A regional education authority records lessons in ordinary classrooms, where nobody stands behind the camera. It buys by tender and needs a motorized camera pan-tilt head with position readout. The head stands on an existing tripod, turns and tips a camcorder by wired hand control, and can sweep by itself over 45°, 90° or its full travel.

The camera must stay aimed with the power off. Pupils will turn it by hand; this must break nothing, and the readout must stay true. Rooms without a controller use the head with the readout removed, and the readout's scaling may change between delivery lots. School staff change cells with the head standing on a table.

It must fit 1/4-20 UNC tripod screws and camera sockets, a camera locating hole 14 mm from the screw, AA cells, a 5.5 × 2.1 mm supply plug (6 to 8 V), the seven-pin DIN 45329 hand control, and a controller that reads two 0 to 5 V signals. Use is indoors, at 5 to 35 °C.

This is a low-priced product, and cost weighs heavily. The maker is a general small-appliance firm with plastics, sheet metal, machining, printing and assembly shops, and regular suppliers of castings, forgings, gears, springs, rubber, plating and electronics.

| Target | Value |
|---|---|
| Yearly volume | 3,000 |
| Payload | 2.7 kg, centre 38 mm above the camera seat |
| Pan | at least 300°, at least 7°/s |
| Tilt | at least ±12°, at least 2°/s |
| Sideways push at the camera seat | 50 N |
| Supply | 6 V, 2 W running |
| Mass with cells | at most 1.1 kg |
| Circle swept in pan, without camera | at most 190 mm |
| Height at any tilt, without camera | at most 145 mm |

The designer's answer:

## What the camera asks of each axis

The payload weighs 2.7 × 9.81 = 26.5 N. I put the tilt axis 15 mm under the pad's top, so the camera's centre is 53 mm above the axis. I allow ±15° of tilt. Gravity then asks for 26.5 × 0.053 × sin 15° = 0.36 N m. Sprung pivots add an estimated 0.12 N m of drag, which steadies the camera as it passes over centre. Tilt needs 0.48 N m.

Pan carries about 33 N on a greased thrust face: 33 × 0.1 × 5.5 mm = 0.02 N m. The tilted camera's moment on the pan bush adds about 0.03 N m. Pan is easy; tilt sizes the motor.

## Choosing the layout

| Choice | Taken | Rejected, and why |
|---|---|---|
| Tilt axis | under the platform | Through the camera's centre: no gravity torque, but uprights would stand 38 mm above the seat on both sides and limit camera width |
| Reduction | two worm stages, plus a sector in tilt | Spur gears: 2,300 rpm down to 2.4°/s is 5,700:1, or six stages of 5:1, and they need a brake |
| Yielding to a hand | friction clutch at each worm wheel | Rigid drive: a stalled tilt motor could put about 7 N m on the platform |
| Readout | geared to the foot and the platform | On the motors: it loses its place whenever a clutch slips |
| Pan wiring | everything electric turns with the body | Slip ring: needed only for endless pan |

A drum 88 mm across holds both drives. The pan motor stands on a tray below; the tilt motor lies on an upright plate above. The controls fill a box at one end and the cells a box at the other. Two uprights carry the platform.

## One worm drive, used twice

Both axes share the motor, bracket, worm, shaft and first gear. A single-start worm on the motor turns a 35-tooth gear. That gear's shaft carries a module 0.8 brass worm.

- **Pan:** a 48-tooth wheel on the fixed spindle gives 35 × 48 = 1,680:1. At 2,300 rpm this is 13,800 / 1,680 = 8.2°/s.
- **Tilt:** a 38-tooth wheel, then a 20-tooth pinion on an 86-tooth-pitch sector, gives 35 × 38 × 4.3 = 5,719:1, or 2.4°/s.

The motor gives 1.1 mN m at its best point, and I estimate that 18% passes the two greased worms; in tilt the sector's mesh takes a little more.

| Axis | Needed | Drive gives | Clutch slips at |
|---|---|---|---|
| Pan | 0.05 N m | 0.33 N m | 0.6 N m |
| Tilt | 0.48 N m | about 1.0 N m | 1.2 N m |

The spare tilt torque covers a camera about 20 mm out of balance. The screw can move 19.5 mm along its slot, so the user can also slide the camera to balance it.

The lead angles are 5.2° and 5.7°. With a friction of 0.1 on 20° flanks the friction angle is 6.1°, so both stages hold at rest, by a small margin, if the assumed friction is right. If it measures lower, the worms need a smaller lead angle.

Each wheel runs free between two dry phenolic linings and two keyed steel discs. In pan, a 90 N spring on two faces at 12.4 mm mean radius, with a friction of 0.27, gives 2 × 0.27 × 90 × 0.0124 = 0.60 N m if the linings are evenly pressed. They may not be, so each clutch nut is set to the measured slip torque.

At tilt slip the sector's teeth carry 1.2 / 0.0344 = 35 N. On 1.5 mm of steel this is 35 / (1.5 × 0.8 × 0.4) = 73 MPa. The pan wheel's teeth see 0.6 / 0.0192 = 31 N, so I make it of bronze. The tilt wheel's see 18 N, or 18 / (6 × 0.8 × 0.38) = 10 MPa; moulded acetal yields at about 65 MPa.

## Taking a push from the side

A 50 N push 115 mm above the tripod bends the spindle's 7.96 mm journal with 50 × 85 = 4,250 N mm, or 86 MPa. Tripled at the sharp shoulder, it stays under drawn 11SMnPb30's 375 MPa yield. One upright's ear has the tilt axis 20.5 mm above its root, and the platform's flange can press on it 6 mm higher still. That gives 50 × 26.5 = 1,325 N mm on a 30 × 3.4 mm root: about 23 MPa, without counting its ribs. ABS yields near 40 MPa, but the root's corner is sharp and the sector's slot cuts the roof 4 mm from the far ear. That root must be worked out, and thickened if it fails.

## A readout that comes off

A toothed ring snaps round the foot, with 135 teeth against a 20-tooth pinion. The full 340° turns a ten-turn potentiometer 340 × 6.75 / 360 = 6.4 times. A half ring hangs from a saddle on the platform and turns a second potentiometer 104° for 30° of tilt.

The head's own sweeps can't depend on removable sensors. Five reed contacts, at 0, ±22.5° and ±45°, therefore pass close by a magnet on the foot. A steel pin meets the magnet block's nose at ±170°.

## Materials and processes at 3,000 a year

| Pieces | Material | Process, and what it asks |
|---|---|---|
| Housing, covers, lids, tray, door, panel, foot, camera knob | ABS | moulded; 0.6° draft |
| Pan tray | PBT-GF30 | moulded; takes up little moisture, so the mesh centres keep |
| Platform, sweep block | PA6-GF30 | moulded; stiff |
| Tilt wheel, first gears, motor frame | acetal | moulded; the wheel's teeth are straight, so that it leaves the mould |
| Brackets, tilt plate, foot disc, clutch discs, sector | steel DC01 | laser-cut, without dies; bent where needed, fits reamed or broached, sector's teeth hobbed |
| Spindle, worm shafts, camera screw and pin | steel 11SMnPb30 | turned |
| Worms, bushes, pinion, cross shaft, pivot pins and nuts | brass C360 | turned; pinion hobbed |
| Pan wheel | phosphor bronze | turned, hobbed |
| Window; pad | acrylic; rubber | moulded |
| Battery contacts | spring steel | cut, bent, nickel-plated |
| Clutch linings; circuit boards | phenolic laminate; FR4 | laser-cut; etched and fitted |
| Readout ring, strip, saddle, half ring, clip, pinions | PLA | printed; no tool to change when the scaling changes |

Two dowels place each worm bracket. Their holes are reamed in one jig with the motor's pilot, which sets the meshes without adjustment.

Motors, potentiometers, switches, sockets, clutch springs and fasteners are bought.

## Leads

Eleven wires pass through a 10 × 8.4 mm window from the drum to the main board: two for supply, two for each motor and five for the reeds. Slack over the board lets the panel come out with its leads on. The supply plug is of a larger series than the others, so it can't be swapped with them. Both sensors end at one keyed socket.

## Building and opening it

The tilt drive is built on its plate and screwed up into the drum. The platform is lowered into mesh, and its two pivot pins go in from outside, under snap-on covers. The pan drive follows from below, then the foot, controls and battery tray. The pan sensor's strip, the cells and their door come next, and the rest of the readout goes on last.

The battery door slides 7.5 mm down and lifts out. The box is 12 mm above the table, so the head can stay standing.

## Check against the brief

| Target | Verdict |
|---|---|
| 2.7 kg payload | torque met: 0.48 of 1.0 N m; holding without power to be tested under vibration |
| Pan 300°, 7°/s | 340° met; 8.2°/s only with 6 V at the motor: to be measured behind the polarity diode and on used cells, with a faster motor if too slow |
| Tilt ±12°, 2°/s | ±15° met; 2.4°/s, to be measured likewise |
| 50 N push | spindle passes by calculation; ears' roots to be worked out; screws in plastic and the foot's joint to the tripod to be tested |
| Turned by hand | within the travel the clutches slip and the readout stays true; a hard push against an end stop bypasses the clutch and is to be tested |
| 6 V, 2 W | missed on ratings: two 1 W motors and 6 V × 0.02 A for the board make 2.12 W; the motors must draw less or run in turn; total draw to be tested |
| 1.1 kg | met by estimate: 970 g |
| 190 mm circle | met: box corners at 85 mm radius, so 170 mm |
| 145 mm height | met: 128 mm, at the half ring's corner at full tilt |
| 3,000 a year, low price | processes suit the volume; not costed, which must come before release |
| Fits | drawn: 1/4-20 threads, pin at 14 mm, AA cells, supply jack, DIN socket; signals span 5 × 6.4 / 10 = 3.2 V and 5 × 104 / 300 = 1.7 V |

Weak spots, to be put to the buyer:

- The half ring's teeth are centred 14.5 mm above the tilt axis. At full tilt the mesh opens by 0.2 mm. About 0.5 mm of play at a 16.6 mm arm is then nearly 2° of uncertainty when the direction reverses. Approaching from one side avoids most of it; if that isn't enough, the teeth must be centred on the axis.
- The keyed clutch parts leave an estimated 0.7° of lost motion in tilt and 0.4° in pan; less needs closer keys.
- With the locating pin in use, the camera can't slide to balance.
- The full-travel sweep is timed on from the outer reeds, and the clutch takes any overrun.
- PLA softens near 55 °C: well above a room's 35 °C, but it softens in a hot parked car, where the readout mustn't be left.

design.py (build123d, millimetres) builds the pieces and their assembly, and ends with product, the parts list, where each made piece names the folder of its shop programs. Its other words: bodies: what moves as one, the first standing still; joins: how the copies of a body hold; joints: a tree, each at 0 in the pose drawn; after: joints that move first; holds_by: the pair that keeps a setting, or hand, or load; stops: copies that meet at the end of a range; couples: gears, screws, belts and cables; springs: their two ends; cables: drawn only; order: each copy with the way it comes from, and how far; show: about six seconds of the product at work; carries: the load of its use; yearly: how many are made in a year; spec: the ratings, loads, sizes and flows of such a product; drives: what moves each axis; tools: tool points with their payload; tolerances: datums, sizes and fits that matter, by piece. Part 1 of 4:

FILE: design.py
"""Motorized camera pan-tilt head with printed position feedback."""
import functools
from math import acos, atan2, copysign, cos, degrees, hypot, pi, radians, sin, tan

from build123d import *


# ---------------------------------------------------------------- axes
TILT_Z = 100  # height of the tilt axis; the pan axis is Z
TILT_POSE = 7
PAN_RANGE, TILT_RANGE = 170, 15
DRAFT = 0.6  # on all moulded walls
SLOPE = tan(radians(DRAFT))

# ---------------------------------------------------------------- housing
DRUM_R, DRUM_WALL = 44, 2.5
DRUM_Z0, DRUM_Z1, DRUM_CHAMFER = 5, 79.5, 4
CEILING = DRUM_Z1 - DRUM_WALL
PANEL_END, BATTERY_END = -77.5, 67.5
BOX_Y, BOX_TOP_Y, BOX_WALL = 35, 27.5, 2
BOX_Z0, BOX_SHOULDER, BOX_Z1 = 12, 59.5, 75.5
END_LEAN, BLEND = 1.5, 0.5
BOX_FILLET, COVER_FILLET, TRAY_FILLET, PLATFORM_FILLET = 1.2, 0.9, 1, 1.2  # inside corners, half a wall
GATE_ROOM = 0.7  # over a gate, for its stub
DRUM_R0 = DRUM_R + (BOX_Z1 - BOX_Z0) * SLOPE
LID_T, LID_GAP = 2, 0.15
LID_TOP = BOX_Z0 + LID_T
LID_SCREW_Y, PANEL_LID_SCREW_X, TRAY_LID_SCREW_X, STRIP_SCREW = 30, (-65, -45), (44, 52.7), (44, 23.5)
OPENING_Y, OPENING_Z0, OPENING_Z1 = 31, 15.3, 57
DOOR_Y, DOOR_Z1 = 29.1, 66.6
DOOR_LUG_T, DOOR_LUG_TOP, DOOR_TONGUE_W, DOOR_TONGUE_Z, DOOR_CATCH = 2, 19, 4, (61.5, 72), 0.8
DOOR_DROP = DOOR_LUG_TOP - BOX_Z0 + 0.5  # frees the door, with the head standing on a table
JACK_X, JACK_Z, JACK_W, JACK_H, JACK_BORE_Z = 45.9, 28, 11.6, 17.6, 30
LABEL_D, LABEL_T, LABEL_Z = 19, 0.2, 47.5
WINDOW_W, WINDOW_H, WINDOW_Z = 14, 7, 12
WIRE_WAY_X, WIRE_WAY_Y, WIRE_WAY_Z, WIRE_WAY_W, WIRE_WAY_H = 46, -17, 52.5, 10, 8.4
OPENINGS_Y = 48  # where the side openings end, outside the drum
TOP_HOLE, TOP_HOLE_D = (-26, 17), 2.5
UPRIGHT_X, UPRIGHT_Y0, UPRIGHT_Y1, UPRIGHT_Z1 = 17, 35, 51.5, 108
UPRIGHT_CORNER, UPRIGHT_FOOT, UPRIGHT_FOOT_ANGLE = (5.5, 8), 59, 40
COVER_WALL, EAR_T = 1.8, 3
EAR_BOSS_D, EAR_BOSS_Y = 11.6, 42
PEG_D, PEG_X, PEG_Z = 3, 8, (65, 92)
EAR_X = UPRIGHT_X - COVER_WALL - 0.2
RIB_X, RIB_Y, EAR_LIP, EAR_LIP_Y = EAR_X - 2.2, UPRIGHT_Y0 + 6, 0.7, 39.9
EAR_GATE_X, EAR_GATE_D = 7.8, 2.4  # the housing's gate, on an ear's top
SNAP_X, SNAP_W, SNAP_Z, SNAP_TIP_Y, SNAP_LEAD = 11.2, 5, 84, 38.4, 30  # the covers' snap arms
NOTCH_DEPTH, NOTCH_Z = 1, (94.8, 99.4)  # where a cover is pried off
PILOT_22, PILOT_29, CLEAR_22 = 1.75, 2.3, 2.4  # holes for the 2.2 and 2.9 tapping screws

# ---------------------------------------------------------------- worm drive, the same on both axes
SHEET_T, SHEET_R = 1.5, 1
WORM_M, WORM_PITCH_R, WORM_HUB_D = 0.8, 4.4, 9
WORM_START, WORM_END, WORM_HUB_START, WORM_HUB_END, SET_SCREW_AT, WORM_NECK_D = -9, 6.5, 9.5, 14, 11.75, 6.6
LEAD_ANGLE = degrees(atan2(WORM_M, 2 * WORM_PITCH_R))
WORM_HEIGHT = 10  # axis over the mounting face
LUG_INSIDE, BRACKET_W, BRACKET_SCREWS, BRACKET_HOLE = (-10.4, 15.03), 11, (-5, 7), 2.7
DOWEL_D, DOWEL_L, BRACKET_DOWELS = 2.5, 6, ((-7.8, -2.8), (12, 2.8))  # ISO 2338
DOWEL_TIGHT, DOWEL_FREE = DOWEL_D - 0.02, DOWEL_D + 0.02  # reamed
BRACKET_DOWEL_HOLE, JIG_POSITION = DOWEL_D + 0.05, 0.04  # reamed; its play takes up the position zones of both jigs
BUSH_D, BUSH_BORE, BUSH_FLANGE_D, BUSH_FLANGE_T, BUSH_L = 6, 4, 8, 1, 2.93
SHAFT_START, SHAFT_SHOULDER, SHAFT_END, SHAFT_FLAT, SHAFT_THREAD = -13.5, 18, 29.5, 1.1, 3
GEAR_M, GEAR_TEETH, GEAR_AT, GEAR_W, GEAR_HUB_END = 0.5, 35, 20.5, 4, 25.5
MOTOR_WORM_R, MOTOR_WORM_L = 2.5, 10
MOTOR_OFFSET = GEAR_M * GEAR_TEETH / 2 + MOTOR_WORM_R + 0.08  # the mesh has room for the play of dowels, bushes and gear
MOTOR_D, MOTOR_L, MOTOR_BOSS_D, MOTOR_BOSS_L, MOTOR_SHAFT_L, MOTOR_SCREWS = 28, 18, 6.4, 1.5, 16, 17
MOTOR_SHAFT_D, MOTOR_RPM = 2, 2300
MOTOR_PILOT = MOTOR_BOSS_D + 0.05  # reamed in one jig with the bracket's dowel holes
WHEEL_W, WHEEL_WEB, MOULDED_BACKLASH, CUT_BACKLASH = 6, 2.5, 0.18, 0.04  # the tilt wheel's straight teeth leave room for the worm's lead
DISC_T, LINING_T, WAVE_GAP = 1, 0.5, 0.8  # the gap is the fitted height of both clutch springs
PAN_WAVE, PAN_NUT, TILT_WAVE = (20, 12.5, 0.3), (17, 2.5), (12, 6.4, 0.5)  # springs: outside, bore, thickness; nut: flats, height
KEY_PLAY = 0.025  # at each flat of a broached hole, before plating
RUN, PRESS = 0.04, 0.03  # play of a running fit and grip of a press fit, both on the shaft
LEAD_IN, THREAD_LEAD = 0.3, 0.6  # chamfers
CLIP_GROOVE_D, CLIP_GROOVE_W = 4, 0.75  # DIN 6799

# ---------------------------------------------------------------- pan
FOOT_R, FOOT_T, FOOT_BAND, SCALE_R, SCALE_Z1, SCALE_STEP = 43, 2.5, 3, 41, 16, 10
FOOT_DISC_R, FOOT_DISC_T = 31, 2
DISC_TOP = FOOT_T + FOOT_DISC_T
HUB_SCREW_R, FOOT_SCREW_R, PIN_HOLE_D = 7.6, 24, 5
TRIPOD_D, TRIPOD_PITCH, TRIPOD_DRILL, TRIPOD_DEPTH = 6.35, 1.27, 5.1, 8  # 1/4-20 UNC
SOCKET_BOSS_D, SOCKET_Z, HUB_D, HUB_TOP = 9, 0.3, 21, 17  # the boss ends short of the tripod's plate
FOOT_SCREW_SINK, DISC_SCREW_SINK, FOOT_NOTCH_W, FOOT_NOTCH_R = 0.5, 0.1, 4, 41.6
SEAT_D, SEAT_FLAT, SEAT_TOP, JOURNAL_D, SPINDLE_TOP = 12, 4.5, 30, 8, 48.5
PAN_TEETH, PAN_DISC_D, PAN_WHEEL_BORE = 48, 34, SEAT_D + 0.05
PAN_WHEEL_Z = HUB_TOP + DISC_T + LINING_T + WHEEL_W / 2
PAN_CENTRES = WORM_M * PAN_TEETH / 2 + WORM_PITCH_R + 0.02
TRAY_Z, TRAY_T, TRAY_R, TRAY_RIM_Z, TRAY_PILLAR_Z = PAN_WHEEL_Z + WORM_HEIGHT, 3, 40.5, 44, 55
TRAY_TOP = TRAY_Z + TRAY_T
TRAY_SCREW_R, TRAY_SCREW_ANGLES = 36.3, (70, 190, 310)
TRAY_WINDOW, TRAY_WIRE_HOLE = (-12, 4, 9.3, 27), (24.5, 13.5)
PAN_BUSH_D, PAN_BUSH_FLANGE_D, PAN_BUSH_TOP, SHIM_T, CLIP_T = 10, 14, 46, 0.5, 0.7
PAN_BOSS_TOP = PAN_BUSH_TOP - 0.3
STOP_R, STOP_D, STOP_L, STOP_Z, NOSE_H = 29, 5, 24, 5.5, 4.5
BLOCK_X, BLOCK_Y0, BLOCK_Y1, BLOCK_H, BLOCK_SCREW, MAGNET_Y = 8.5, 12, 22.8, 10.5, (5.6, 17.4), 19.5
SWEEP_Z, SWEEP_R0, SWEEP_R1, SWEEP_ARC, SWEEP_SCREW_R, SWEEP_SCREW_ANGLES = 22, 21.5, 39, (22, 141), 35.8, (38, 112)
BOARD_T = 1.6

# ---------------------------------------------------------------- tilt
TILT_TEETH, TILT_DISC_D = 38, 27
PINION_TEETH, PINION_W, SECTOR_TEETH, SECTOR_SPAN = 20, 7, 86, (-3, 6)
SECTOR_CENTRES, CROSS_ANGLE, WORM_SLANT = WORM_M * (PINION_TEETH + SECTOR_TEETH) / 2 + 0.05, 10, 32
CROSS_X, CROSS_Z = -SECTOR_CENTRES * sin(radians(CROSS_ANGLE)), TILT_Z - SECTOR_CENTRES * cos(radians(CROSS_ANGLE))
SECTOR_EDGES = [(k + s * 0.5) * 360 / SECTOR_TEETH for k, s in zip(SECTOR_SPAN, (-1, 1))]
TILT_ENDS = (-TILT_RANGE - TILT_POSE, TILT_RANGE - TILT_POSE)
SLOT_ENDS = [CROSS_ANGLE + end + edge for end, edge in zip(TILT_ENDS, SECTOR_EDGES)]  # from the plumb line: the sector's edges stop here
SLOT_PAD, SLOT_SIDE = 2, 0.6
TILT_CENTRES = WORM_M * TILT_TEETH / 2 + WORM_PITCH_R + 0.05
PLATE_Y, PLATE_T = 10, 2  # the face that carries the worm bracket
TILT_WHEEL_Y = PLATE_Y + WORM_HEIGHT
CROSS_D, CROSS_FLAT, CROSS_COLLAR_D, CROSS_Y0, CROSS_Y1 = 6, 2.25, 9, -17.5, 38.5
CROSS_BORE = CROSS_D + 0.03  # reamed in frame and wheel
CROSS_COLLAR_Y = TILT_WHEEL_Y - WHEEL_W / 2 - LINING_T - DISC_T
PINION_Y = TILT_WHEEL_Y + WHEEL_W / 2 + LINING_T + DISC_T
TAB_Z, TAB_W, TAB_REACH, TAB_ROOT, TAB_HOLE = 68, 8, 6, 63, 3.2
TABS = ((-32.5, 1), (32.5, 1), (-20, -1))  # x, and the side that each is bent to
FRAME_Y, FRAME_T, FRAME_BEARING_L, FRAME_PILLARS = -15, 2.5, 6, ((-7, 70), (31, 50.5))
FRAME_BEARING_D = 10  # passes over the pan motor
PLATFORM_X, PLATFORM_Y, PLATFORM_TOP, PLATFORM_T, PLATFORM_EDGE = 27.5, 34, 14.5, 3.5, 0.8  # heights from the tilt axis
LIP_Z, LIP_T, CHEEK_Y, CHEEK_Z, DEEP_CHEEK_CENTRE = 5.5, 2.5, 30, -1, 9.5
PAD_X, PAD_Y, PAD_T, PAD_TOP, STUD_PITCH, STUD_W, STUD_H = 24.5, 31, 1.5, 15, 2.5, 1.8, 0.3
PAD_SEAT = PAD_TOP - PAD_T
SCREW_SLOT, CAMERA_PIN_X, CAMERA_PIN_D, PIN_SPACING = (-10.5, 9), 20, 4.8, 14
PIN_Z1, PIN_TRAVEL, PIN_FLANGE_D, PIN_FLANGE_T, PIN_BORE, PIN_BORE_L = PAD_TOP + 4, 4.4, 5.9, 0.6, 3.2, 6.3  # the pin sinks under a camera that has no hole for it
GUIDE_D, GUIDE_BORE, GUIDE_Z0, GUIDE_Z1, PIN_BOSS_D, PIN_BOSS_Z = 7, 4.9, 11.4, 14.2, 8.6, 5.2
PIN_Z0 = GUIDE_Z0 - PIN_FLANGE_T
PIN_FLOOR = PIN_Z0 - PIN_TRAVEL
PIN_SPRING_D, PIN_SPRING_WIRE, PIN_SPRING_COILS, PIN_SPRING_FREE, PIN_SPRING_L = 3, 0.3, 10, 14, PIN_TRAVEL + PIN_BORE_L  # 1.4 N up, 3.2 N sunk
CAMERA_SCREW_X = CAMERA_PIN_X - PIN_SPACING
KNOB_D, KNOB_Z0, KNOB_Z1, KNOB_FLUTES, KNOB_BORE, KNOB_SEAT, KNOB_HUB_R = 34, -1, 4.8, 24, 6.8, 2.5, 6.5
PIVOT_D, PIVOT_THREAD, PIVOT_PITCH, PIVOT_HEAD_D, PIVOT_HEAD_T = 6, 4, 0.7, 11, 2.4
PIVOT_TIP_Y, PIVOT_SHOULDER_Y, PIVOT_RELIEF = 26.5, 33, (3, 1.1)
PIVOT_NUT_D, PIVOT_TAIL_D, PIVOT_FLANGE_D, PIVOT_TAIL_Y, PIVOT_FLANGE_Y = 8, 7.5, 12, 27, (33.7, 34.9)
PIVOT_WASHER, PIVOT_SPRING, PIVOT_SPRING_H = (12, 6.05, 1), (11, 6.4, 0.4), 0.9  # DIN 988 shim and spring: outside, bore, thickness; the spring's height before the ear closes on the nut's flange
DRIVER_SLOT_W, DRIVER_SLOT_DEPTH = 1, 1
PIVOT_HEAD_Y = EAR_BOSS_Y + PIVOT_WASHER[2] + PIVOT_SPRING_H
SECTOR_SCREWS, SECTOR_DOWEL = ((-7, -9), (7, -9)), (0, -13.5)

# ---------------------------------------------------------------- electrics
PANEL_X, PANEL_T, PANEL_RIM, PANEL_BEVEL = -69.5, 1.8, 1.3, 0.7
SOCKET_AT, SOCKET_D, LED_AT = (7, 29.5), 17.5, (-17, 47)  # y and z on the panel
SELECTOR_AT, SELECTOR_TRAVEL, POWER_AT, POWER_TRAVEL, SLIDER_L = (-10.3, 30.5), 9, (-21.3, 32.5), 6, 7
PANEL_SCREW, PANEL_SCREW_DEPTH = (-65, 22), 9
BOARD_X, BOARD_Y, BOARD_Z0, BOARD_Z1 = -57.5, 30, 16, 56
BOARD_SCREWS = ((24.5, 27), (24.5, 52), (-24.5, 52), (-2, 19.5))
PLUGS = {"supply": (-23.5, 44.5), "pan": (-8.5, 51.5), "tilt": (-0.5, 51.5), "sweep": (12, 51.5)}
PH, XH = (2, 3.9, 4.5, 6, 7), (2.5, 4.9, 5.75, 7, 9.8)  # JST series: pitch, length beyond the end pins, width, height of the header and with its plug
PLUG_SERIES = {"supply": XH, "pan": PH, "tilt": PH, "sweep": PH}  # the supply's plug fits no other header
CELL_X, CELL_PITCH, CELL_D, CELL_L = 58.1, 14.5, 14.3, 50.3  # AA cells, IEC R6
BACK_X, BACK_Y, BACK_Z1 = 50.4, 20.5, 66
CELL_YS, BRIDGE_YS = [(k - 1.5) * CELL_PITCH for k in range(4)], [k * CELL_PITCH for k in (-1, 0, 1)]  # all four cells stand plus end down
CELL_RIB_W, CELL_RIB_Z, PIP_WAY_W, SHOULDER_H, SHOULDER_X = 1.9, (31, 53.5), 6, 0.8, 62.5
MARK_L, MARK_W, MARK_DEPTH, MARK_Y, MARK_Z = 2.8, 0.8, 0.3, 18.4, (33, 51)  # plus and minus in each bay
CONTACT_T, CONTACT_R, CONTACT_W, CONTACT_ARM, CONTACT_TIP, CONTACT_BENDS = 0.2, 0.8, 8, 8.8, 4.6, (105, 65)
CONTACT_RUN_W, PLUS_TAB_W, PLUS_TAB_L, CONTACT_SCREW_DEPTH = 4.6, 5, 10.5, 4.9
PLUS_SCREW_Z, BRIDGE_SCREW_Z, MINUS_SCREW_Z, MINUS_TAG_Z = 19.5, (27, 57.5), 63.3, 68.5
ROOF_RIB_T, ROOF_RIB_Z, FINGER_STOP_Z = 1.4, 62, 69.6
CELL_PLUG_AT, CELL_PLUG_L = (42, -28.5, 43), 12
CONTACT_HUMP = (CONTACT_ARM * -cos(radians(CONTACT_BENDS[0])) - (2 * CONTACT_R + CONTACT_T) * sin(radians(CONTACT_BENDS[0])) + CONTACT_R + CONTACT_T)
CELL_Z = LID_TOP + CONTACT_T
FINGER_ROOT, TAB_ROOT_Z = CELL_Z + CELL_L + CONTACT_HUMP, CELL_Z + CONTACT_R

# ---------------------------------------------------------------- printed feedback
PRINT_M, PRINT_BACKLASH = 0.8, 0.2
RING_TEETH, RING_T, PAN_PINION_TEETH = 135, 4, 20
RING_FINGER_T, RING_SLIT, RING_FINGER_ARC, RING_BARB_ARC, RING_BARB, RING_BARB_TOP = 1.6, 0.9, (3, 21), 5, 0.45, 4.5
PAN_POT_X, PAN_POT_CENTRES = 39.3, PRINT_M * (RING_TEETH + PAN_PINION_TEETH) / 2 + 0.1
PAN_POT_ANGLE = degrees(acos(PAN_POT_X / PAN_POT_CENTRES))
PAN_POT_Y = PAN_POT_CENTRES * sin(radians(PAN_POT_ANGLE))
STRIP_X0, STRIP_X1, STRIP_Y0, STRIP_T = 28.5, 50, -37, 2.5
BEAM_X1, BEAM_Y0, BEAM_T = 55, -20, 5  # the strip's stout part, under the box
SENSOR_SOCKET_AT, SENSOR_SOCKET, SOCKET_WING, SOCKET_BLOCK_T = (20, 55), (12.4, 12, 5.5), (1, 2), 7  # its back; its width, length and height
JACKET_D, JACKET_HOLE, PAN_LEAD_HOLE = 3.2, (17, 49.5), (23, 49.5)
ARC_R, ARC_Z, ARC_TEETH, ARC_Y, ARC_T, BAR_Z0, BAR_Z1 = 35, 14.5, 78, -55.5, 4, 10.3, 20
TILT_PINION_TEETH, PINION_SHIFT = 12, 0.3
TILT_POT_DROP = PRINT_M * (ARC_TEETH - TILT_PINION_TEETH) / 2 - ARC_Z - 0.1
TONGUE_W, TONGUE_PITCH, TONGUE_Z0, TONGUE_Z1, TONGUE_Y = 14, 24, 12.5, 17, -62
SADDLE_X, SADDLE_Y0, SADDLE_Y1, JAW_T = 33.5, -35.2, -28, 3
JAW_X = 21.5  # the jaws' ends swing clear of the sensor clip's band
SHELF_Z0, SHELF_Z1, SHELF_RISE = 11.5, PAD_TOP - 0.3, 3  # the shelf stays under a wide camera's base
SADDLE_SCREW_X, SADDLE_SCREW_Y, SADDLE_SCREW_Z, SADDLE_PILOT_L = 31, -31.65, (5.8, 11), 7
BAND_X, BAND_T, BAND_Z0, BAND_Z1, POST_W = 20, 3, 95, 104.5, 10
POT_D, POT_FACE_Y, POT_L, POT_SHAFT_L, FORK_D, FORK_Y1 = 16.5, -67.5, 8.5, 15, 21, -75
POT_Z, POT_BOARD_W = TILT_Z - TILT_POT_DROP, 15
POT_BUSH_D, POT_BUSH_L, POT_COLLAR_L, POT_WALL_D, POT_WALL_T = 7, 6.5, 1, 13, 2  # M7 x 0.75

BOTTOM = (Align.CENTER, Align.CENTER, Align.MIN)
CUT = Mode.SUBTRACT


# ================================================================ sketch and feature helpers
def polar(r, angle):
    return r * cos(radians(angle)), r * sin(radians(angle))


def outline(points, plane=Plane.XY):
    return Face(Wire.make_polygon([plane.from_local_coords(p) for p in points]))


def mirrored(half):
    """A whole outline from its +x half."""
    return [*half, *[(-x, y) for x, y in reversed(half)]]


def front(y):
    """The plane at y in which a sketch has the head's x and z; its normal points to -y."""
    return Plane.XZ.offset(-y)


def side(x):
    """The plane at x in which a sketch has the head's y and z."""
    return Plane.YZ.offset(x)


def level(part, z):
    """The flat faces at a height."""
    return part.faces().filter_by(Plane.XY).filter_by_position(Axis.Z, z - 0.01, z + 0.01)


def spin(points, mode=Mode.ADD):
    """Revolves (radius, z) points about Z."""
    revolve(outline(points, Plane.XZ), Axis.Z, mode=mode)


def block(x0, x1, y0, y1, z0, z1, mode=Mode.ADD):
    add(Solid.make_box(x1 - x0, y1 - y0, z1 - z0, Plane((x0, y0, z0))), mode=mode)


def post(at, way, d, length, mode=Mode.ADD, draft=DRAFT):
    """A round boss or hole that starts at a point with diameter d and narrows along its way."""
    plane, tip = Plane(at, z_dir=way), d / 2 - length * tan(radians(draft))
    add(Solid.make_cone(d / 2, tip, length, plane) if draft else Solid.make_cylinder(d / 2, length, plane), mode=mode)


def bore(at, way, d, length):
    post(at, way, d, length, CUT, 0)


def pilot(at, way, d, depth):
    """A cored hole for a tapping screw."""
    post(at, way, d + 0.05, depth, CUT)


def countersink(at, way, d, hole):
    post(at, way, d, (d - hole) / 2, CUT, 45)


def lead_in(at, way, d):
    countersink(at, way, d + 2 * LEAD_IN, d - 0.1)


def eased_bore(d, z0, z1):
    """A hole along Z with a lead-in at each mouth."""
    r, mouth = d / 2, d / 2 + LEAD_IN
    spin([(0, z0), (mouth, z0), (r, z0 + LEAD_IN), (r, z1 - LEAD_IN), (mouth, z1), (0, z1)], CUT)


def gear(module, teeth, backlash, shift=0.0, addendum=1.0, dedendum=1.25):
    """A 20 degree involute outline with a tooth on +X."""
    pitch_r, pressure = module * teeth / 2, radians(20)
    base, tip, root = pitch_r * cos(pressure), pitch_r + module * (addendum + shift), pitch_r - module * (dedendum - shift)
    involute = lambda a: tan(a) - a
    thick = module * (pi / 2 + 2 * shift * tan(pressure)) - backlash
    half = lambda r: degrees(thick / (2 * pitch_r) + involute(pressure) - involute(acos(min(base / r, 1))))
    low, step, edges = max(base, root), 360 / teeth, []
    for k in range(teeth):
        at = lambda r, hand: polar(r, k * step + hand * half(r))
        for hand in (-1, 1):
            edges.append(Edge.make_three_point_arc(at(low, hand), at((low + tip) / 2, hand), at(tip, hand)))
            if low > root:
                edges.append(Edge.make_line(at(root, hand), at(low, hand)))
        edges.append(Edge.make_line(at(tip, -1), at(tip, 1)))
        edges.append(Edge.make_line(at(root, 1), polar(root, (k + 1) * step - half(root))))
    return Face(Wire(edges))


def groove_width(module):
    """Width of a worm's groove at its root."""
    return round(module * (pi / 2 - 2.5 * tan(radians(20))) + 0.05 * module, 2)


def worm_groove(module, pitch_r, z0, z1):
    """Cuts a right-hand single-start thread whose groove crosses +X at z = 0."""
    lead, root, out = pi * module, pitch_r - 1.25 * module, pitch_r + module + 0.1
    narrow = groove_width(module) / 2
    wide = narrow + (out - root) * tan(radians(20))
    section = outline([(root, -narrow), (out, -wide), (out, wide), (root, narrow)], Plane.XZ)
    turn = Solid.sweep(section, Wire([Edge.make_helix(lead, lead, pitch_r)]), is_frenet=True)
    for k in range(round(z0 / lead), round(z1 / lead)):
        add(turn.moved(Location((0, 0, k * lead))), mode=CUT)


def d_hole(d, flat):
    """A round hole with a flat toward +X."""
    y = (d * d / 4 - flat * flat) ** 0.5
    return Face(Wire([Edge.make_three_point_arc((flat, y), (-d / 2, 0), (flat, -y)), Edge.make_line((flat, -y), (flat, y))]))


def double_d(d, flat):
    """A round hole with a flat toward +X and one toward -X."""
    y = (d * d / 4 - flat * flat) ** 0.5
    arcs = [Edge.make_three_point_arc((flat, s * y), (0, s * d / 2), (-flat, s * y)) for s in (-1, 1)]
    return Face(Wire([*arcs, *(Edge.make_line((s * flat, -y), (s * flat, y)) for s in (-1, 1))]))


def sector(r0, r1, a0, a1):
    arc = lambda r: Edge.make_three_point_arc(polar(r, a0), polar(r, (a0 + a1) / 2), polar(r, a1))
    return Face(Wire([arc(r0), arc(r1), *(Edge.make_line(polar(r0, a), polar(r1, a)) for a in (a0, a1))]))


def bent_strip(start, heading, moves, thickness):
    """Section of a bent strip from its middle line: a move is a length, or (angle, inner radius), left turns positive."""
    here, edges = Vector(*start), []
    across = lambda a: Vector(*polar(thickness / 2, a + 90))
    edges.append(Edge.make_line(here - across(heading), here + across(heading)))
    for move in moves:
        if isinstance(move, tuple):
            angle, r = move[0], move[1] + thickness / 2
            hand = 90 if angle > 0 else -90
            centre = here + Vector(*polar(r, heading + hand))
            spots = [(centre + Vector(*polar(r, a - hand)), a) for a in (heading, heading + angle / 2, heading + angle)]
            edges += [Edge.make_three_point_arc(*(p + across(a) * s for p, a in spots)) for s in (-1, 1)]
            here, heading = spots[-1]
        else:
            there = here + Vector(*polar(move, heading))
            edges += [Edge.make_line(here + across(heading) * s, there + across(heading) * s) for s in (-1, 1)]
            here = there
    edges.append(Edge.make_line(here - across(heading), here + across(heading)))
    return Face(Wire(edges))


# ================================================================ places of the two drives
# On a mounting face X runs along the worm toward its gear, Z away from the face, and the wheel lies toward -Y.
PAN_MOUNT = Location(Plane((-PAN_CENTRES, 0, TRAY_Z), x_dir=(0, -1, 0), z_dir=(0, 0, -1)))
TILT_MOUNT = Location(Plane((CROSS_X + TILT_CENTRES * sin(radians(WORM_SLANT)), PLATE_Y, CROSS_Z - TILT_CENTRES * cos(radians(WORM_SLANT))),
                            x_dir=(cos(radians(WORM_SLANT)), 0, sin(radians(WORM_SLANT))), z_dir=(0, 1, 0)))
ON_WORM = Location(Plane((0, 0, WORM_HEIGHT), x_dir=(0, -1, 0), z_dir=(1, 0, 0)))
MOTOR_SPOT = (GEAR_AT, -MOTOR_OFFSET)
MOTOR_SCREW_SPOTS = [(GEAR_AT + s * MOTOR_SCREWS / 2, -MOTOR_OFFSET) for s in (-1, 1)]
BRACKET_SPOTS = [(a, 0) for a in BRACKET_SCREWS]
TAB_SPOTS = [(x, PLATE_Y - PLATE_T / 2 + hand * (PLATE_T / 2 + TAB_REACH)) for x, hand in TABS]
TRAY_SPOTS = [polar(TRAY_SCREW_R, a) for a in TRAY_SCREW_ANGLES]
SWEEP_SPOTS = [polar(SWEEP_SCREW_R, a) for a in SWEEP_SCREW_ANGLES]
HUB_SPOTS = [polar(HUB_SCREW_R, a) for a in (60, 180, 300)]
PANEL_LID_SPOTS = [(x, s * LID_SCREW_Y) for x in PANEL_LID_SCREW_X for s in (-1, 1)]
BATTERY_LID_SPOTS = [(TRAY_LID_SCREW_X[0], LID_SCREW_Y), *[(TRAY_LID_SCREW_X[1], s * LID_SCREW_Y) for s in (-1, 1)]]
PANEL_SPOTS, STRIP_SPOTS = ([(x, s * y) for s in (-1, 1)] for x, y in (PANEL_SCREW, STRIP_SCREW))
FOOT_SPOTS = [polar(FOOT_SCREW_R, a) for a in (30, 150, 270)]
BLOCK_SPOTS = [(s * BLOCK_SCREW[0], BLOCK_SCREW[1]) for s in (-1, 1)]
CONTACT_SPOTS = [(BRIDGE_YS[0], PLUS_SCREW_Z), *[(y, z) for y in BRIDGE_YS for z in BRIDGE_SCREW_Z], (BRIDGE_YS[-1], MINUS_SCREW_Z)]
SADDLE_SPOTS = [(s, z) for s in (-1, 1) for z in SADDLE_SCREW_Z]
MESH_ANGLE = CROSS_ANGLE - TILT_POSE  # from the platform's plumb line to the pinion
SECTOR_SEAT = Location(Plane((0, CHEEK_Y - SHEET_T, 0), x_dir=(-sin(radians(MESH_ANGLE)), 0, -cos(radians(MESH_ANGLE))), z_dir=(0, 1, 0)))


def on(mount, spot, height=0):
    return (mount * Pos(*spot, height)).position


def in_xz(spot):
    p = on(TILT_MOUNT, spot)
    return p.X, p.Z


# ================================================================ housing
@functools.cache
def drum_body(grow=0.0):
    with BuildPart() as part:
        spin([(0, DRUM_Z0), (DRUM_R0 - (BOX_Z0 - DRUM_Z0) * SLOPE + grow, DRUM_Z0), (DRUM_R0 + grow, BOX_Z0), (DRUM_R + grow, BOX_Z1 + grow),
              (DRUM_R - DRUM_CHAMFER + grow, DRUM_Z1 + grow), (0, DRUM_Z1 + grow)])
    return part.part


def drum_inside(z):
    return DRUM_R - DRUM_WALL + (BOX_Z1 - 1 - z) * SLOPE


@functools.cache
def box_rooms():
    knee, top = BOX_SHOULDER - 0.5, BOX_Z1 - BOX_WALL
    lean = (knee - BOX_Z0) * SLOPE
    x0, x1, y = PANEL_END + BOX_WALL, BATTERY_END - BOX_WALL, BOX_Y - BOX_WALL
    with BuildPart() as part:
        extrude(outline(mirrored([(y, BOX_Z0), (y - lean, knee), (BOX_TOP_Y - 1.3, top)]), Plane.YZ), 100, both=True)
        extrude(outline([(x0, BOX_Z0), (x1, BOX_Z0), (x1 - (top - BOX_Z0) * SLOPE, top), (x0 + END_LEAN, top), (x0 + lean, knee)], Plane.XZ),
                50, both=True, mode=Mode.INTERSECT)
        post((0, 0, BOX_Z0), (0, 0, 1), 2 * DRUM_R0, BOX_Z1, CUT, -0.52)
        fillet([edge for edge in part.edges() if edge.center().Z > BOX_Z0 + 1], BOX_FILLET)
    return part.part


def upright_outline(inset, z0):
    x, top, (dx, dz) = UPRIGHT_X - inset, UPRIGHT_Z1 - inset, UPRIGHT_CORNER
    return mirrored([(x, z0), (x, UPRIGHT_Z1 - dz - 0.3 * inset), (UPRIGHT_X - dx - 0.5 * inset, top)])


@functools.cache
def upright_ear():
    """The wall whose boss is a tilt bearing, with two ribs; the cover snaps behind their lips."""
    foot, inset = BOX_Z1 - 0.5, UPRIGHT_X - EAR_X
    height = UPRIGHT_Z1 - inset - foot
    with BuildPart() as part:
        with BuildSketch(Plane.XY.offset(foot)):
            y0, y1, lip = UPRIGHT_Y0 - 0.25, UPRIGHT_Y0 + EAR_T + (TILT_Z - foot) * SLOPE, RIB_X - EAR_LIP
            Polygon(*mirrored([(EAR_X, y0), (EAR_X, RIB_Y), (lip, RIB_Y), (lip, EAR_LIP_Y), (RIB_X, EAR_LIP_Y), (RIB_X, y1)]), align=None)
        extrude(amount=height, taper=DRAFT)
        extrude(outline(upright_outline(inset, foot - 1), front(0)), 50, both=True, mode=Mode.INTERSECT)
        post((0, EAR_BOSS_Y, TILT_Z), (0, -1, 0), EAR_BOSS_D - 0.1, EAR_BOSS_Y - UPRIGHT_Y0 - 1, draft=-DRAFT)
        # lead-in for the platform
        top = foot + height
        extrude(outline([(y0, top), (y0, top - 1.8), (y0 + 1.1, top)], Plane.YZ), UPRIGHT_X, both=True, mode=CUT)
    return part.part


def slot_corner(angle, z):
    return (z - TILT_Z) * tan(radians(angle)), z


@functools.cache
def housing_blank():
    """As moulded."""
    shoulder_y = BOX_Y - (BOX_SHOULDER - BOX_Z0) * SLOPE
    with BuildPart() as part:
        # the two boxes and the drum
        extrude(outline(mirrored([(BOX_Y, BOX_Z0), (shoulder_y, BOX_SHOULDER), (BOX_TOP_Y, BOX_Z1)]), Plane.YZ), 100, both=True)
        extrude(outline([(PANEL_END, BOX_Z0), (BATTERY_END, BOX_Z0), (BATTERY_END, BOX_Z1), (PANEL_END + END_LEAN, BOX_Z1), (PANEL_END, BOX_SHOULDER)], Plane.XZ),
                50, both=True, mode=Mode.INTERSECT)
        fillet([edge for edge in part.edges() if edge.center().Z > BOX_Z0 + 1], BLEND)
        add(drum_body())
        with PolarLocations(0, 2):
            add(upright_ear())
        spin([(0, 0), (drum_inside(0), 0), (drum_inside(BOX_Z1 - 1), BOX_Z1 - 1), (DRUM_R - DRUM_CHAMFER - 1, CEILING), (0, CEILING)], CUT)
        add(box_rooms(), mode=CUT)
        # bosses for the pan tray and the tilt plate
        for (x, y), angle in zip(TRAY_SPOTS, TRAY_SCREW_ANGLES):
            post((x, y, TRAY_PILLAR_Z), (0, 0, 1), 5.8, CEILING + 0.3 - TRAY_PILLAR_Z, draft=-DRAFT)
            rib = Plane((0, 0, 0), x_dir=(*polar(1, angle), 0))
            top = CEILING - 1.5
            extrude(outline([(-0.7, TRAY_PILLAR_Z + 1), (0.7, TRAY_PILLAR_Z + 1), (0.92, top), (-0.92, top)],
                            Plane(rib.from_local_coords((TRAY_SCREW_R + 2, 0)), x_dir=rib.y_dir, z_dir=rib.x_dir)), 4, dir=rib.x_dir)
            pilot((x, y, TRAY_PILLAR_Z), (0, 0, 1), PILOT_29, 20)
        for x, y in TAB_SPOTS:
            post((x, y, TAB_Z), (0, 0, 1), 5.8, CEILING + 0.3 - TAB_Z, draft=-DRAFT)
            pilot((x, y, TAB_Z), (0, 0, 1), PILOT_29, CEILING - TAB_Z)
        # a pad under the tilt stop that lies nearer the axis
        near_x = slot_corner(SLOT_ENDS[0], CEILING)[0]
        block(near_x, near_x + 4, CHEEK_Y - SHEET_T - SLOT_SIDE, CHEEK_Y + SLOT_SIDE, CEILING - SLOT_PAD, CEILING)
        # bosses for the lids; the outer pair also backs the panel's two edges against a plug's push
        for x, y in PANEL_LID_SPOTS + BATTERY_LID_SPOTS:
            with BuildPart():
                post((x, y, LID_TOP), (0, 0, 1), 4.4, BOX_Z1 - LID_TOP, draft=-0.5)
                extrude(outline([(x - 1.8, LID_TOP), (x + 1.8, LID_TOP), (x + 2.35, BOX_Z1), (x - 2.35, BOX_Z1)], front(y)), 5, dir=(0, y / LID_SCREW_Y, 0))
                extrude(outline(mirrored([(BOX_Y - 1, BOX_Z0), (shoulder_y - 1, BOX_SHOULDER), (BOX_TOP_Y - 0.7, BOX_Z1 - 1)]), Plane.YZ), 100, both=True, mode=Mode.INTERSECT)
            pilot((x, y, LID_TOP), (0, 0, 1), PILOT_22, 9)
        # ribs under the battery box's roof back the tray's wall and the outer fingers, and stop all four fingers' tips
        roof, end = BOX_Z1 - BOX_WALL + 0.3, BATTERY_END - BOX_WALL
        for y in CELL_YS:
            start, back = (DRUM_R ** 2 - y * y) ** 0.5 - 1, BACK_X - (0.15 if abs(y) > BACK_Y else 2.5)
            with BuildPart():
                extrude(outline([(start, ROOF_RIB_Z), (back - 1, ROOF_RIB_Z), (back, ROOF_RIB_Z + 2), (back + 0.06, FINGER_STOP_Z), (end, FINGER_STOP_Z), (end, roof), (start, roof)], front(y)), 2, both=True)
                wide = ROOF_RIB_T / 2 + (roof - ROOF_RIB_Z) * SLOPE
                extrude(outline([(y - ROOF_RIB_T / 2, ROOF_RIB_Z), (y + ROOF_RIB_T / 2, ROOF_RIB_Z), (y + wide, roof), (y - wide, roof)], Plane.YZ), end, dir=(1, 0, 0), mode=Mode.INTERSECT)
        # a cross rib backs the door's tongues
        with BuildSketch(Plane.XY.offset(FINGER_STOP_Z)):
            with Locations((end - DOOR_LUG_T - 0.25 - ROOF_RIB_T / 2, 0)):
                Rectangle(ROOF_RIB_T, 2 * CELL_YS[-1])
        extrude(amount=roof - FINGER_STOP_Z, taper=-DRAFT)
        for opening in housing_openings().values():
            add(opening, mode=CUT)
    return part.part


def make_housing():
    with BuildPart() as part:
        add(housing_blank())
        # the tilt bearings, reamed in one jig
        for s in (-1, 1):
            bore((0, s * EAR_BOSS_Y, TILT_Z), (0, -s, 0), PIVOT_D, EAR_BOSS_Y - UPRIGHT_Y0 + 1)
            lead_in((0, s * EAR_BOSS_Y, TILT_Z), (0, -s, 0), PIVOT_D)
    return part.part


@functools.cache
def housing_openings():
    """Windows and holes, by the side that they are made from."""
    found = {}
    wire_way = lambda x: outline([(WIRE_WAY_Y + a * WIRE_WAY_W / 2, WIRE_WAY_Z + b * WIRE_WAY_H / 2) for a, b in ((-1, -1), (1, -1), (1, 1), (-1, 1))], side(x))
    with BuildPart() as part:
        block(PANEL_END - 1, PANEL_END + 3, -OPENING_Y, OPENING_Y, OPENING_Z0, OPENING_Z1)
        extrude(wire_way(-WIRE_WAY_X), 11.5, dir=(1, 0, 0), taper=1)
    found["-X"] = part.part
    with BuildPart() as part:
        block(BATTERY_END - 3, BATTERY_END + 1, -DOOR_Y, DOOR_Y, BOX_Z0, DOOR_Z1)
        extrude(wire_way(WIRE_WAY_X), 11.5, dir=(-1, 0, 0), taper=1)
    found["+X"] = part.part
    for name, s in (("-Y", -1), ("+Y", 1)):
        with BuildPart() as part:
            post((0, s * (UPRIGHT_Y0 - 1), TILT_Z), (0, s, 0), PIVOT_D - 0.5, 14, draft=0)
            for x in (-PEG_X, PEG_X):
                post((x, s * (UPRIGHT_Y0 - 1), PEG_Z[1]), (0, s, 0), PEG_D, 14, draft=0)
                post((x, s * 39.5, PEG_Z[0]), (0, s, 0), PEG_D, 8.5, draft=0)
            if s > 0:
                with BuildSketch(front(OPENINGS_Y)):
                    with Locations((0, WINDOW_Z)):
                        RectangleRounded(WINDOW_W, WINDOW_H, 1)
                extrude(amount=6.7)
            else:
                block(JACK_X - JACK_W / 2, JACK_X + JACK_W / 2, -OPENINGS_Y, -BOX_Y + 1.2, JACK_Z - JACK_H / 2, JACK_Z + JACK_H / 2)
                block(JACK_X - 4.4, JACK_X + 4.4, -BOX_Y, -BOX_Y + 3, JACK_BORE_Z - 6, JACK_BORE_Z + 6)
        found[name] = part.part
    with BuildPart() as part:
        post((*TOP_HOLE, CEILING), (0, 0, 1), TOP_HOLE_D, DRUM_WALL, draft=0)
        ends = [slot_corner(SLOT_ENDS[k], z) for k, z in ((0, DRUM_Z1), (0, CEILING - SLOT_PAD), (1, CEILING - SLOT_PAD), (1, DRUM_Z1))]
        extrude(outline(ends, front(CHEEK_Y + SLOT_SIDE)), SHEET_T + 2 * SLOT_SIDE, dir=(0, -1, 0))  # the sector's slot
    found["+Z"] = part.part
    return found


def make_upright_cover():
    rise = tan(radians(UPRIGHT_FOOT_ANGLE))
    with BuildPart() as part:
        for inset, mode in ((0, Mode.ADD), (COVER_WALL, CUT)):
            with BuildPart(mode=mode) as shell:
                extrude(outline(upright_outline(inset, 40), front(UPRIGHT_Y0)), UPRIGHT_Y1 - UPRIGHT_Y0 - inset, dir=(0, 1, 0), taper=DRAFT)
                foot = UPRIGHT_FOOT + inset * hypot(1, rise)
                extrude(outline([(UPRIGHT_Y1, foot), (UPRIGHT_Y1 - 20, foot - 20 * rise), (UPRIGHT_Y1 - 20, 30), (UPRIGHT_Y1, 30)], Plane.YZ), 20, both=True, mode=CUT)
                fillet([edge for edge in shell.edges() if edge.center().Y > UPRIGHT_Y0 + 1], COVER_FILLET if inset else BLEND)
        add(drum_body(0.05), mode=CUT)
        # a pocket over the housing's gate
        with BuildSketch(front(UPRIGHT_Y0)):
            with Locations((EAR_GATE_X, UPRIGHT_Z1 - COVER_WALL - 0.2)):
                RectangleRounded(EAR_GATE_D + 2 * GATE_ROOM, 2 * GATE_ROOM, 0.4)
        extrude(amount=-EAR_T - GATE_ROOM, taper=DRAFT, mode=CUT)
        # pegs, tapered so that a cover pried at one side doesn't jam
        for x in (-PEG_X, PEG_X):
            for z, shoulder, tip in ((PEG_Z[0], 44.2, 41), (PEG_Z[1], UPRIGHT_Y0 + EAR_T + 0.4, UPRIGHT_Y0 + 0.2)):
                post((x, shoulder, z), (0, 1, 0), 3.6, UPRIGHT_Y1 - 1 - shoulder, draft=-DRAFT)
                post((x, tip + 2, z), (0, 1, 0), PEG_D - 0.2, shoulder - tip - 2, draft=0)
                post((x, tip + 2, z), (0, -1, 0), PEG_D - 0.2, 2, draft=12)
        # arms that snap 0.5 behind the ear's lips, on with 15 N and off over a 45 degree ramp with 25 N, and pry notches
        root, neck, out = UPRIGHT_Y1 - COVER_WALL, RIB_X - EAR_LIP - 0.05, RIB_X
        for s in (-1, 1):
            with BuildPart():
                with BuildSketch(front(root)):
                    with Locations((s * (SNAP_X + out) / 2, SNAP_Z)):
                        Rectangle(out - SNAP_X, SNAP_W)
                extrude(amount=root - SNAP_TIP_Y, taper=DRAFT)
                groove = [(out, RIB_Y - 0.05), (neck, RIB_Y - 0.05), (neck, EAR_LIP_Y + 0.2), (out, EAR_LIP_Y + 0.2 + neck - out)]
                for cut in (groove, [(out, SNAP_TIP_Y + (out - neck) / tan(radians(SNAP_LEAD))), (neck, SNAP_TIP_Y), (out, SNAP_TIP_Y)]):
                    extrude(outline([(s * x, y) for x, y in cut], Plane.XY.offset(SNAP_Z)), SNAP_W, both=True, mode=CUT)
            block(*sorted((s * (UPRIGHT_X - NOTCH_DEPTH), s * UPRIGHT_X)), UPRIGHT_Y0, UPRIGHT_Y0 + NOTCH_DEPTH, *NOTCH_Z, CUT)
    return part.part


def make_pan_window():
    with BuildPart() as part:
        with BuildSketch(front(OPENINGS_Y)):
            with Locations((0, WINDOW_Z)):
                RectangleRounded(WINDOW_W - 0.25, WINDOW_H - 0.25, 1)
        extrude(amount=10)
        post((0, 0, 0), (0, 0, 1), 2 * DRUM_R0 - 0.1, 20, Mode.INTERSECT, 0)
        bore((0, 0, 0), (0, 0, 1), 2 * drum_inside(WINDOW_Z), 20)
        # the index line that the pan scale is read against
        extrude(outline([(0, DRUM_R0 - 0.35), (0.5, DRUM_R0 + 0.15), (-0.5, DRUM_R0 + 0.15)]), 20, dir=(0, 0, 1), mode=CUT)
    return part.part


def make_label():
    with BuildPart() as part:
        Cylinder(LABEL_D / 2, LABEL_T, align=BOTTOM)
    return part.part


@functools.cache
def lid_outline(x0, x1):
    """Its corners follow the fillets in the box."""
    with BuildSketch(Plane.XY.offset(BOX_Z0)) as plan:
        with Locations(((x0 + x1) / 2, 0)):
            Rectangle(x1 - x0, 2 * (BOX_Y - BOX_WALL - LID_GAP))
        Circle(DRUM_R0 + LID_GAP, mode=CUT)
        fillet([corner for corner in plan.vertices() if abs(corner.Y) > LID_SCREW_Y], BOX_FILLET - LID_GAP)
    return plan.sketch


def lid_plate(x0, x1):
    extrude(lid_outline(x0, x1), LID_T, dir=(0, 0, 1))


def lid_screw_holes(spots):
    for x, y in spots:
        bore((x, y, BOX_Z0), (0, 0, 1), 2.4, LID_T)
        countersink((x, y, BOX_Z0), (0, 0, 1), 3.8, 2.4)


def make_panel_lid():
    with BuildPart() as part:
        lid_plate(PANEL_END + BOX_WALL + LID_GAP, 0)
        lid_screw_holes(PANEL_SPOTS + PANEL_LID_SPOTS)
    return part.part


def make_panel():
    """Recessed control panel; its bosses carry the main board."""
    back, rim_x = PANEL_X + PANEL_T, PANEL_END + BOX_WALL + 0.6
    mid_z, high = (OPENING_Z0 + OPENING_Z1) / 2, OPENING_Z1 - OPENING_Z0
    with BuildPart() as part:
        with BuildSketch(side(back)):
            with Locations((0, mid_z)):
                Rectangle(2 * (OPENING_Y + PANEL_RIM), high + 2 * PANEL_RIM)
        extrude(amount=rim_x - back, taper=DRAFT)
        chamfer(part.faces().sort_by(Axis.X)[0].edges().filter_by(Axis.Z), PANEL_BEVEL)  # clears the box's fillets
        with BuildSketch(side(rim_x)):
            with Locations((0, mid_z)):
                Rectangle(2 * OPENING_Y, high)
        extrude(amount=PANEL_X - rim_x, taper=DRAFT, mode=CUT)
        for y, z in BOARD_SCREWS:
            post((back, y, z), (1, 0, 0), 4.5, BOARD_X - back)
            pilot((BOARD_X, y, z), (-1, 0, 0), PILOT_22, 9)
        for s in (-1, 1):
            with BuildSketch(side(back)):
                with Locations((s * PANEL_SCREW[1], LID_TOP + PANEL_SCREW_DEPTH / 2)):
                    Rectangle(4.6, PANEL_SCREW_DEPTH)
            extrude(amount=5, taper=DRAFT)
            pilot((PANEL_SCREW[0], s * PANEL_SCREW[1], LID_TOP), (0, 0, 1), PILOT_22, PANEL_SCREW_DEPTH)
        with BuildSketch(side(PANEL_X)):
            with Locations(SOCKET_AT):
                Circle(SOCKET_D / 2 + 0.15)
            with Locations(LED_AT):
                Circle(2.65)
            for at, travel in ((SELECTOR_AT, SELECTOR_TRAVEL), (POWER_AT, POWER_TRAVEL)):
                with Locations(at):
                    Rectangle(4.6, SLIDER_L + travel + 0.6)
        extrude(amount=PANEL_T, mode=CUT)
    return part.part


def make_main_board():
    """X is the head's y and Y its z; the chips face the drum, the controls the panel."""
    with BuildPart() as part:
        with BuildSketch():
            with Locations((0, (BOARD_Z0 + BOARD_Z1) / 2)):
                Rectangle(2 * BOARD_Y, BOARD_Z1 - BOARD_Z0)
            with Locations(*BOARD_SCREWS):
                Circle(1.2, mode=CUT)
        extrude(amount=BOARD_T)
    return part.part


@functools.cache
def polarity_marks():
    with BuildPart() as part:
        with BuildSketch(side(BACK_X)):
            for y in (-MARK_Y, *CELL_YS[1:3], MARK_Y):
                with Locations(*[(y, z) for z in MARK_Z]):
                    Rectangle(MARK_L, MARK_W)
                with Locations((y, MARK_Z[0])):
                    Rectangle(MARK_W, MARK_L)
        extrude(amount=-MARK_DEPTH)
    return part.part

def make_battery_tray():
    """Bottom lid of the battery box with the wall that carries the contacts."""
    rail_x, high = BATTERY_END - 4.2, BACK_Z1 - LID_TOP
    with BuildPart() as part:
        lid_plate(0, rail_x)
        block(rail_x, BATTERY_END - BOX_WALL - LID_GAP, -27.2, 27.2, BOX_Z0, LID_TOP)
        with BuildPart():
            extrude(outline(mirrored([(BACK_Y, LID_TOP), (BACK_Y - high * SLOPE, BACK_Z1)]), side(BACK_X)), 4, dir=(-1, 0, 0))
            extrude(outline([(BACK_X - 2.8, LID_TOP), (BACK_X, LID_TOP), (BACK_X, BACK_Z1), (BACK_X - 2.8 + high * SLOPE, BACK_Z1)], Plane.XZ), 30, both=True, mode=Mode.INTERSECT)
        # side fins guide the outer cells and back the door's lugs
        with BuildSketch(Plane.XY.offset(LID_TOP)):
            with Locations(*[(rail_x - 3.7, s * 30.4) for s in (-1, 1)]):
                Rectangle(7.4, 2.4)
        extrude(amount=38, taper=DRAFT)
        # ribs between the cells
        with BuildSketch(side(BACK_X)):
            with Locations(*[(y, sum(CELL_RIB_Z) / 2) for y in BRIDGE_YS]):
                Rectangle(CELL_RIB_W, CELL_RIB_Z[1] - CELL_RIB_Z[0])
        extrude(amount=3.8, taper=1)
        # only a cell's pip passes between these shoulders, so a reversed cell makes no contact
        block(BACK_X, SHOULDER_X, -27, 27, LID_TOP, LID_TOP + SHOULDER_H)
        for y in CELL_YS:
            block(BACK_X, SHOULDER_X, y - PIP_WAY_W / 2, y + PIP_WAY_W / 2, LID_TOP, LID_TOP + SHOULDER_H, CUT)
        add(polarity_marks(), mode=CUT)
        # ribs behind the wall take the contacts' screws
        with BuildSketch(Plane.XY.offset(LID_TOP)):
            with Locations(*[(BACK_X - CONTACT_SCREW_DEPTH / 2, y) for y in BRIDGE_YS]):
                Rectangle(CONTACT_SCREW_DEPTH, 4.4 + 2 * high * SLOPE)
        extrude(amount=high, taper=DRAFT)
        for y, z in CONTACT_SPOTS:
            bore((BACK_X, y, z), (-1, 0, 0), PILOT_22, CONTACT_SCREW_DEPTH)
        lid_screw_holes(BATTERY_LID_SPOTS)
        for x, y in STRIP_SPOTS:
            post((x, y, LID_TOP), (0, 0, 1), 4.4, 6.6)
            pilot((x, y, BOX_Z0), (0, 0, 1), PILOT_22, 7.6)
    return part.part


def make_battery_door():
    """Two lugs and two tongues slide up behind the end wall, and a catch clicks over the tray's edge. A thumb pushes it 7.5 mm down, and it lifts out."""
    inner, ramp, (root, top) = BATTERY_END - BOX_WALL, LID_TOP - 0.2, DOOR_TONGUE_Z
    back = inner - DOOR_LUG_T
    hook = lambda z0, z1, face: [(back, z0), (face, z0), (face, z1 - 1.5), (face - 0.6, z1), (back, z1)]
    with BuildPart() as part:
        block(inner, BATTERY_END, -DOOR_Y + 0.15, DOOR_Y - 0.15, BOX_Z0, DOOR_Z1 - 0.15)
        for s in (-1, 1):
            extrude(outline(hook(LID_TOP, DOOR_LUG_TOP, inner - 0.2), front(s * 27.5)), 4, dir=(0, s, 0))
            block(inner - 1, inner, *sorted((s * 27.5, s * (DOOR_Y - 0.15))), LID_TOP, DOOR_LUG_TOP)
            extrude(outline(hook(root, top, inner - 0.7), front(s * CELL_PITCH)), DOOR_TONGUE_W / 2, both=True)
            block(inner - 1, inner, s * CELL_PITCH - DOOR_TONGUE_W / 2, s * CELL_PITCH + DOOR_TONGUE_W / 2, root, DOOR_Z1 - 0.15)
        crest = ramp + DOOR_CATCH / tan(radians(35))
        extrude(outline([(inner, ramp), (inner - DOOR_CATCH, crest), (inner - DOOR_CATCH, crest + 0.4), (inner, ramp + 4)], Plane.XZ), 3.5, both=True)
        # thumb grip
        with BuildSketch(side(BATTERY_END)):
            with Locations((0, 54)):
                with GridLocations(0, 3, 1, 4):
                    SlotOverall(20, 1.5)
        extrude(amount=-0.4, mode=CUT)
    return part.part


CONTACTS = {"bridge": (-CELL_PITCH / 2, CELL_PITCH / 2), "plus": (None, -CELL_PITCH / 2), "minus": (CELL_PITCH / 2, None)}  # where the finger and the tab stand


@functools.cache
def contact_plate(kind):
    """What lies flat on the tray's wall: X is the head's y from the rib between two cells, and Y its z."""
    run, (low, high) = CONTACT_RUN_W / 2, BRIDGE_SCREW_Z
    screws = {"bridge": (low, high), "plus": (PLUS_SCREW_Z,), "minus": (MINUS_SCREW_Z,)}[kind]
    finger, tab = CONTACTS[kind]
    rectangle = lambda x0, x1, y0, y1: add(outline([(min(x0, x1), y0), (max(x0, x1), y0), (max(x0, x1), y1), (min(x0, x1), y1)]))
    with BuildSketch() as plate:
        rectangle(-run, run, screws[0] - run, MINUS_TAG_Z if kind == "minus" else screws[-1] + run)
        if finger:
            rectangle(0, finger, screws[-1] - run, screws[-1] + run)
            rectangle(finger - CONTACT_W / 2, finger + CONTACT_W / 2, screws[-1] - run, FINGER_ROOT)
        if tab:
            rectangle(0, tab, screws[0] - run, screws[0] + run)
            rectangle(tab - PLUS_TAB_W / 2, tab + PLUS_TAB_W / 2, TAB_ROOT_Z, screws[0] + run)
        with Locations(*[(0, z) for z in screws]):
            Circle(CLEAR_22 / 2, mode=CUT)
        if kind == "bridge":
            with Locations((0, sum(CELL_RIB_Z) / 2)):
                Rectangle(CELL_RIB_W + 0.3, CELL_RIB_Z[1] - CELL_RIB_Z[0] + 0.3, mode=CUT)
    return plate.sketch


def contact(kind):
    """A sprung finger presses on a cell's minus end; a flat tab lies on the floor under a plus pip."""
    (finger, tab), (first, second) = CONTACTS[kind], CONTACT_BENDS
    with BuildPart() as part:
        extrude(contact_plate(kind), CONTACT_T, dir=(0, 0, 1))
        if finger:
            section = bent_strip((FINGER_ROOT, CONTACT_T / 2), 0, [(first, CONTACT_R), CONTACT_ARM, (-second, CONTACT_R), CONTACT_TIP], CONTACT_T)
            extrude(side(finger) * section, CONTACT_W / 2, both=True)
        if tab:
            extrude(side(tab) * bent_strip((TAB_ROOT_Z, CONTACT_T / 2), 180, [(-90, CONTACT_R), PLUS_TAB_L], CONTACT_T), PLUS_TAB_W / 2, both=True)
    return part.part


def make_bridge_contact():
    return contact("bridge")


def make_plus_contact():
    return contact("plus")


def make_minus_contact():
    return contact("minus")


# ================================================================ worm drive
def make_worm_bracket():
    a, b = LUG_INSIDE
    leg = WORM_HEIGHT + BRACKET_W / 2 - SHEET_T - SHEET_R
    with BuildPart() as part:
        section = bent_strip((a - SHEET_T / 2, WORM_HEIGHT + BRACKET_W / 2), -90, [leg, (90, SHEET_R), b - a - 2 * SHEET_R, (90, SHEET_R), leg], SHEET_T)
        extrude(Plane.XZ * section, BRACKET_W / 2, both=True)
        with BuildSketch(Plane.YZ):
            SlotCenterToCenter(2 * WORM_HEIGHT, BRACKET_W, rotation=90)
        extrude(amount=30, both=True, mode=Mode.INTERSECT)
        bore((-20, 0, WORM_HEIGHT), (1, 0, 0), BUSH_D, 40)
        for x in BRACKET_SCREWS:
            bore((x, 0, 0), (0, 0, 1), BRACKET_HOLE, SHEET_T)
        for x, y in BRACKET_DOWELS:
            bore((x, y, 0), (0, 0, 1), BRACKET_DOWEL_HOLE, SHEET_T)
    return part.part


def flanged_bush(d, hole, flange_d, flange_t, length):
    r = (d + PRESS) / 2
    with BuildPart() as part:
        spin([(0, -flange_t), (flange_d / 2, -flange_t), (flange_d / 2, 0), (r, 0), (r, length - LEAD_IN), (r - LEAD_IN, length), (0, length)])
        eased_bore(hole, -flange_t, length)
    return part.part


WORM_BUSH = BUSH_D, BUSH_BORE, BUSH_FLANGE_D, BUSH_FLANGE_T, BUSH_L


def make_worm_bush():
    return flanged_bush(*WORM_BUSH)


WORM_CHAMFER = WORM_PITCH_R + WORM_M - WORM_NECK_D / 2


def make_worm():
    """Both ends are chamfered to below the root, so that the thread runs out blunt."""
    tip, neck = WORM_PITCH_R + WORM_M, WORM_NECK_D / 2
    with BuildPart() as part:
        spin([(0, WORM_START), (neck, WORM_START), (tip, WORM_START + WORM_CHAMFER), (tip, WORM_END - WORM_CHAMFER), (neck, WORM_END), (0, WORM_END)])
        worm_groove(WORM_M, WORM_PITCH_R, WORM_START - 2.5, WORM_END + 2.5)
        spin([(0, WORM_END), (neck, WORM_END), (neck, WORM_HUB_START), (WORM_HUB_D / 2, WORM_HUB_START), (WORM_HUB_D / 2, WORM_HUB_END), (0, WORM_HUB_END)])
        eased_bore(BUSH_BORE, WORM_START, WORM_HUB_END)
        bore((0, 0, SET_SCREW_AT), (0, -1, 0), 2.5, 5)
    return part.part


def make_worm_shaft():
    r, end = (BUSH_BORE - RUN) / 2, SHAFT_THREAD / 2
    with BuildPart() as part:
        spin([(0, SHAFT_START), (r - LEAD_IN, SHAFT_START), (r, SHAFT_START + LEAD_IN), (r, SHAFT_SHOULDER), (end, SHAFT_SHOULDER), (end, SHAFT_END - LEAD_IN), (end - LEAD_IN, SHAFT_END), (0, SHAFT_END)])
        block(SHAFT_FLAT, 3, -3, 3, SHAFT_SHOULDER, SHAFT_END, CUT)
    return part.part
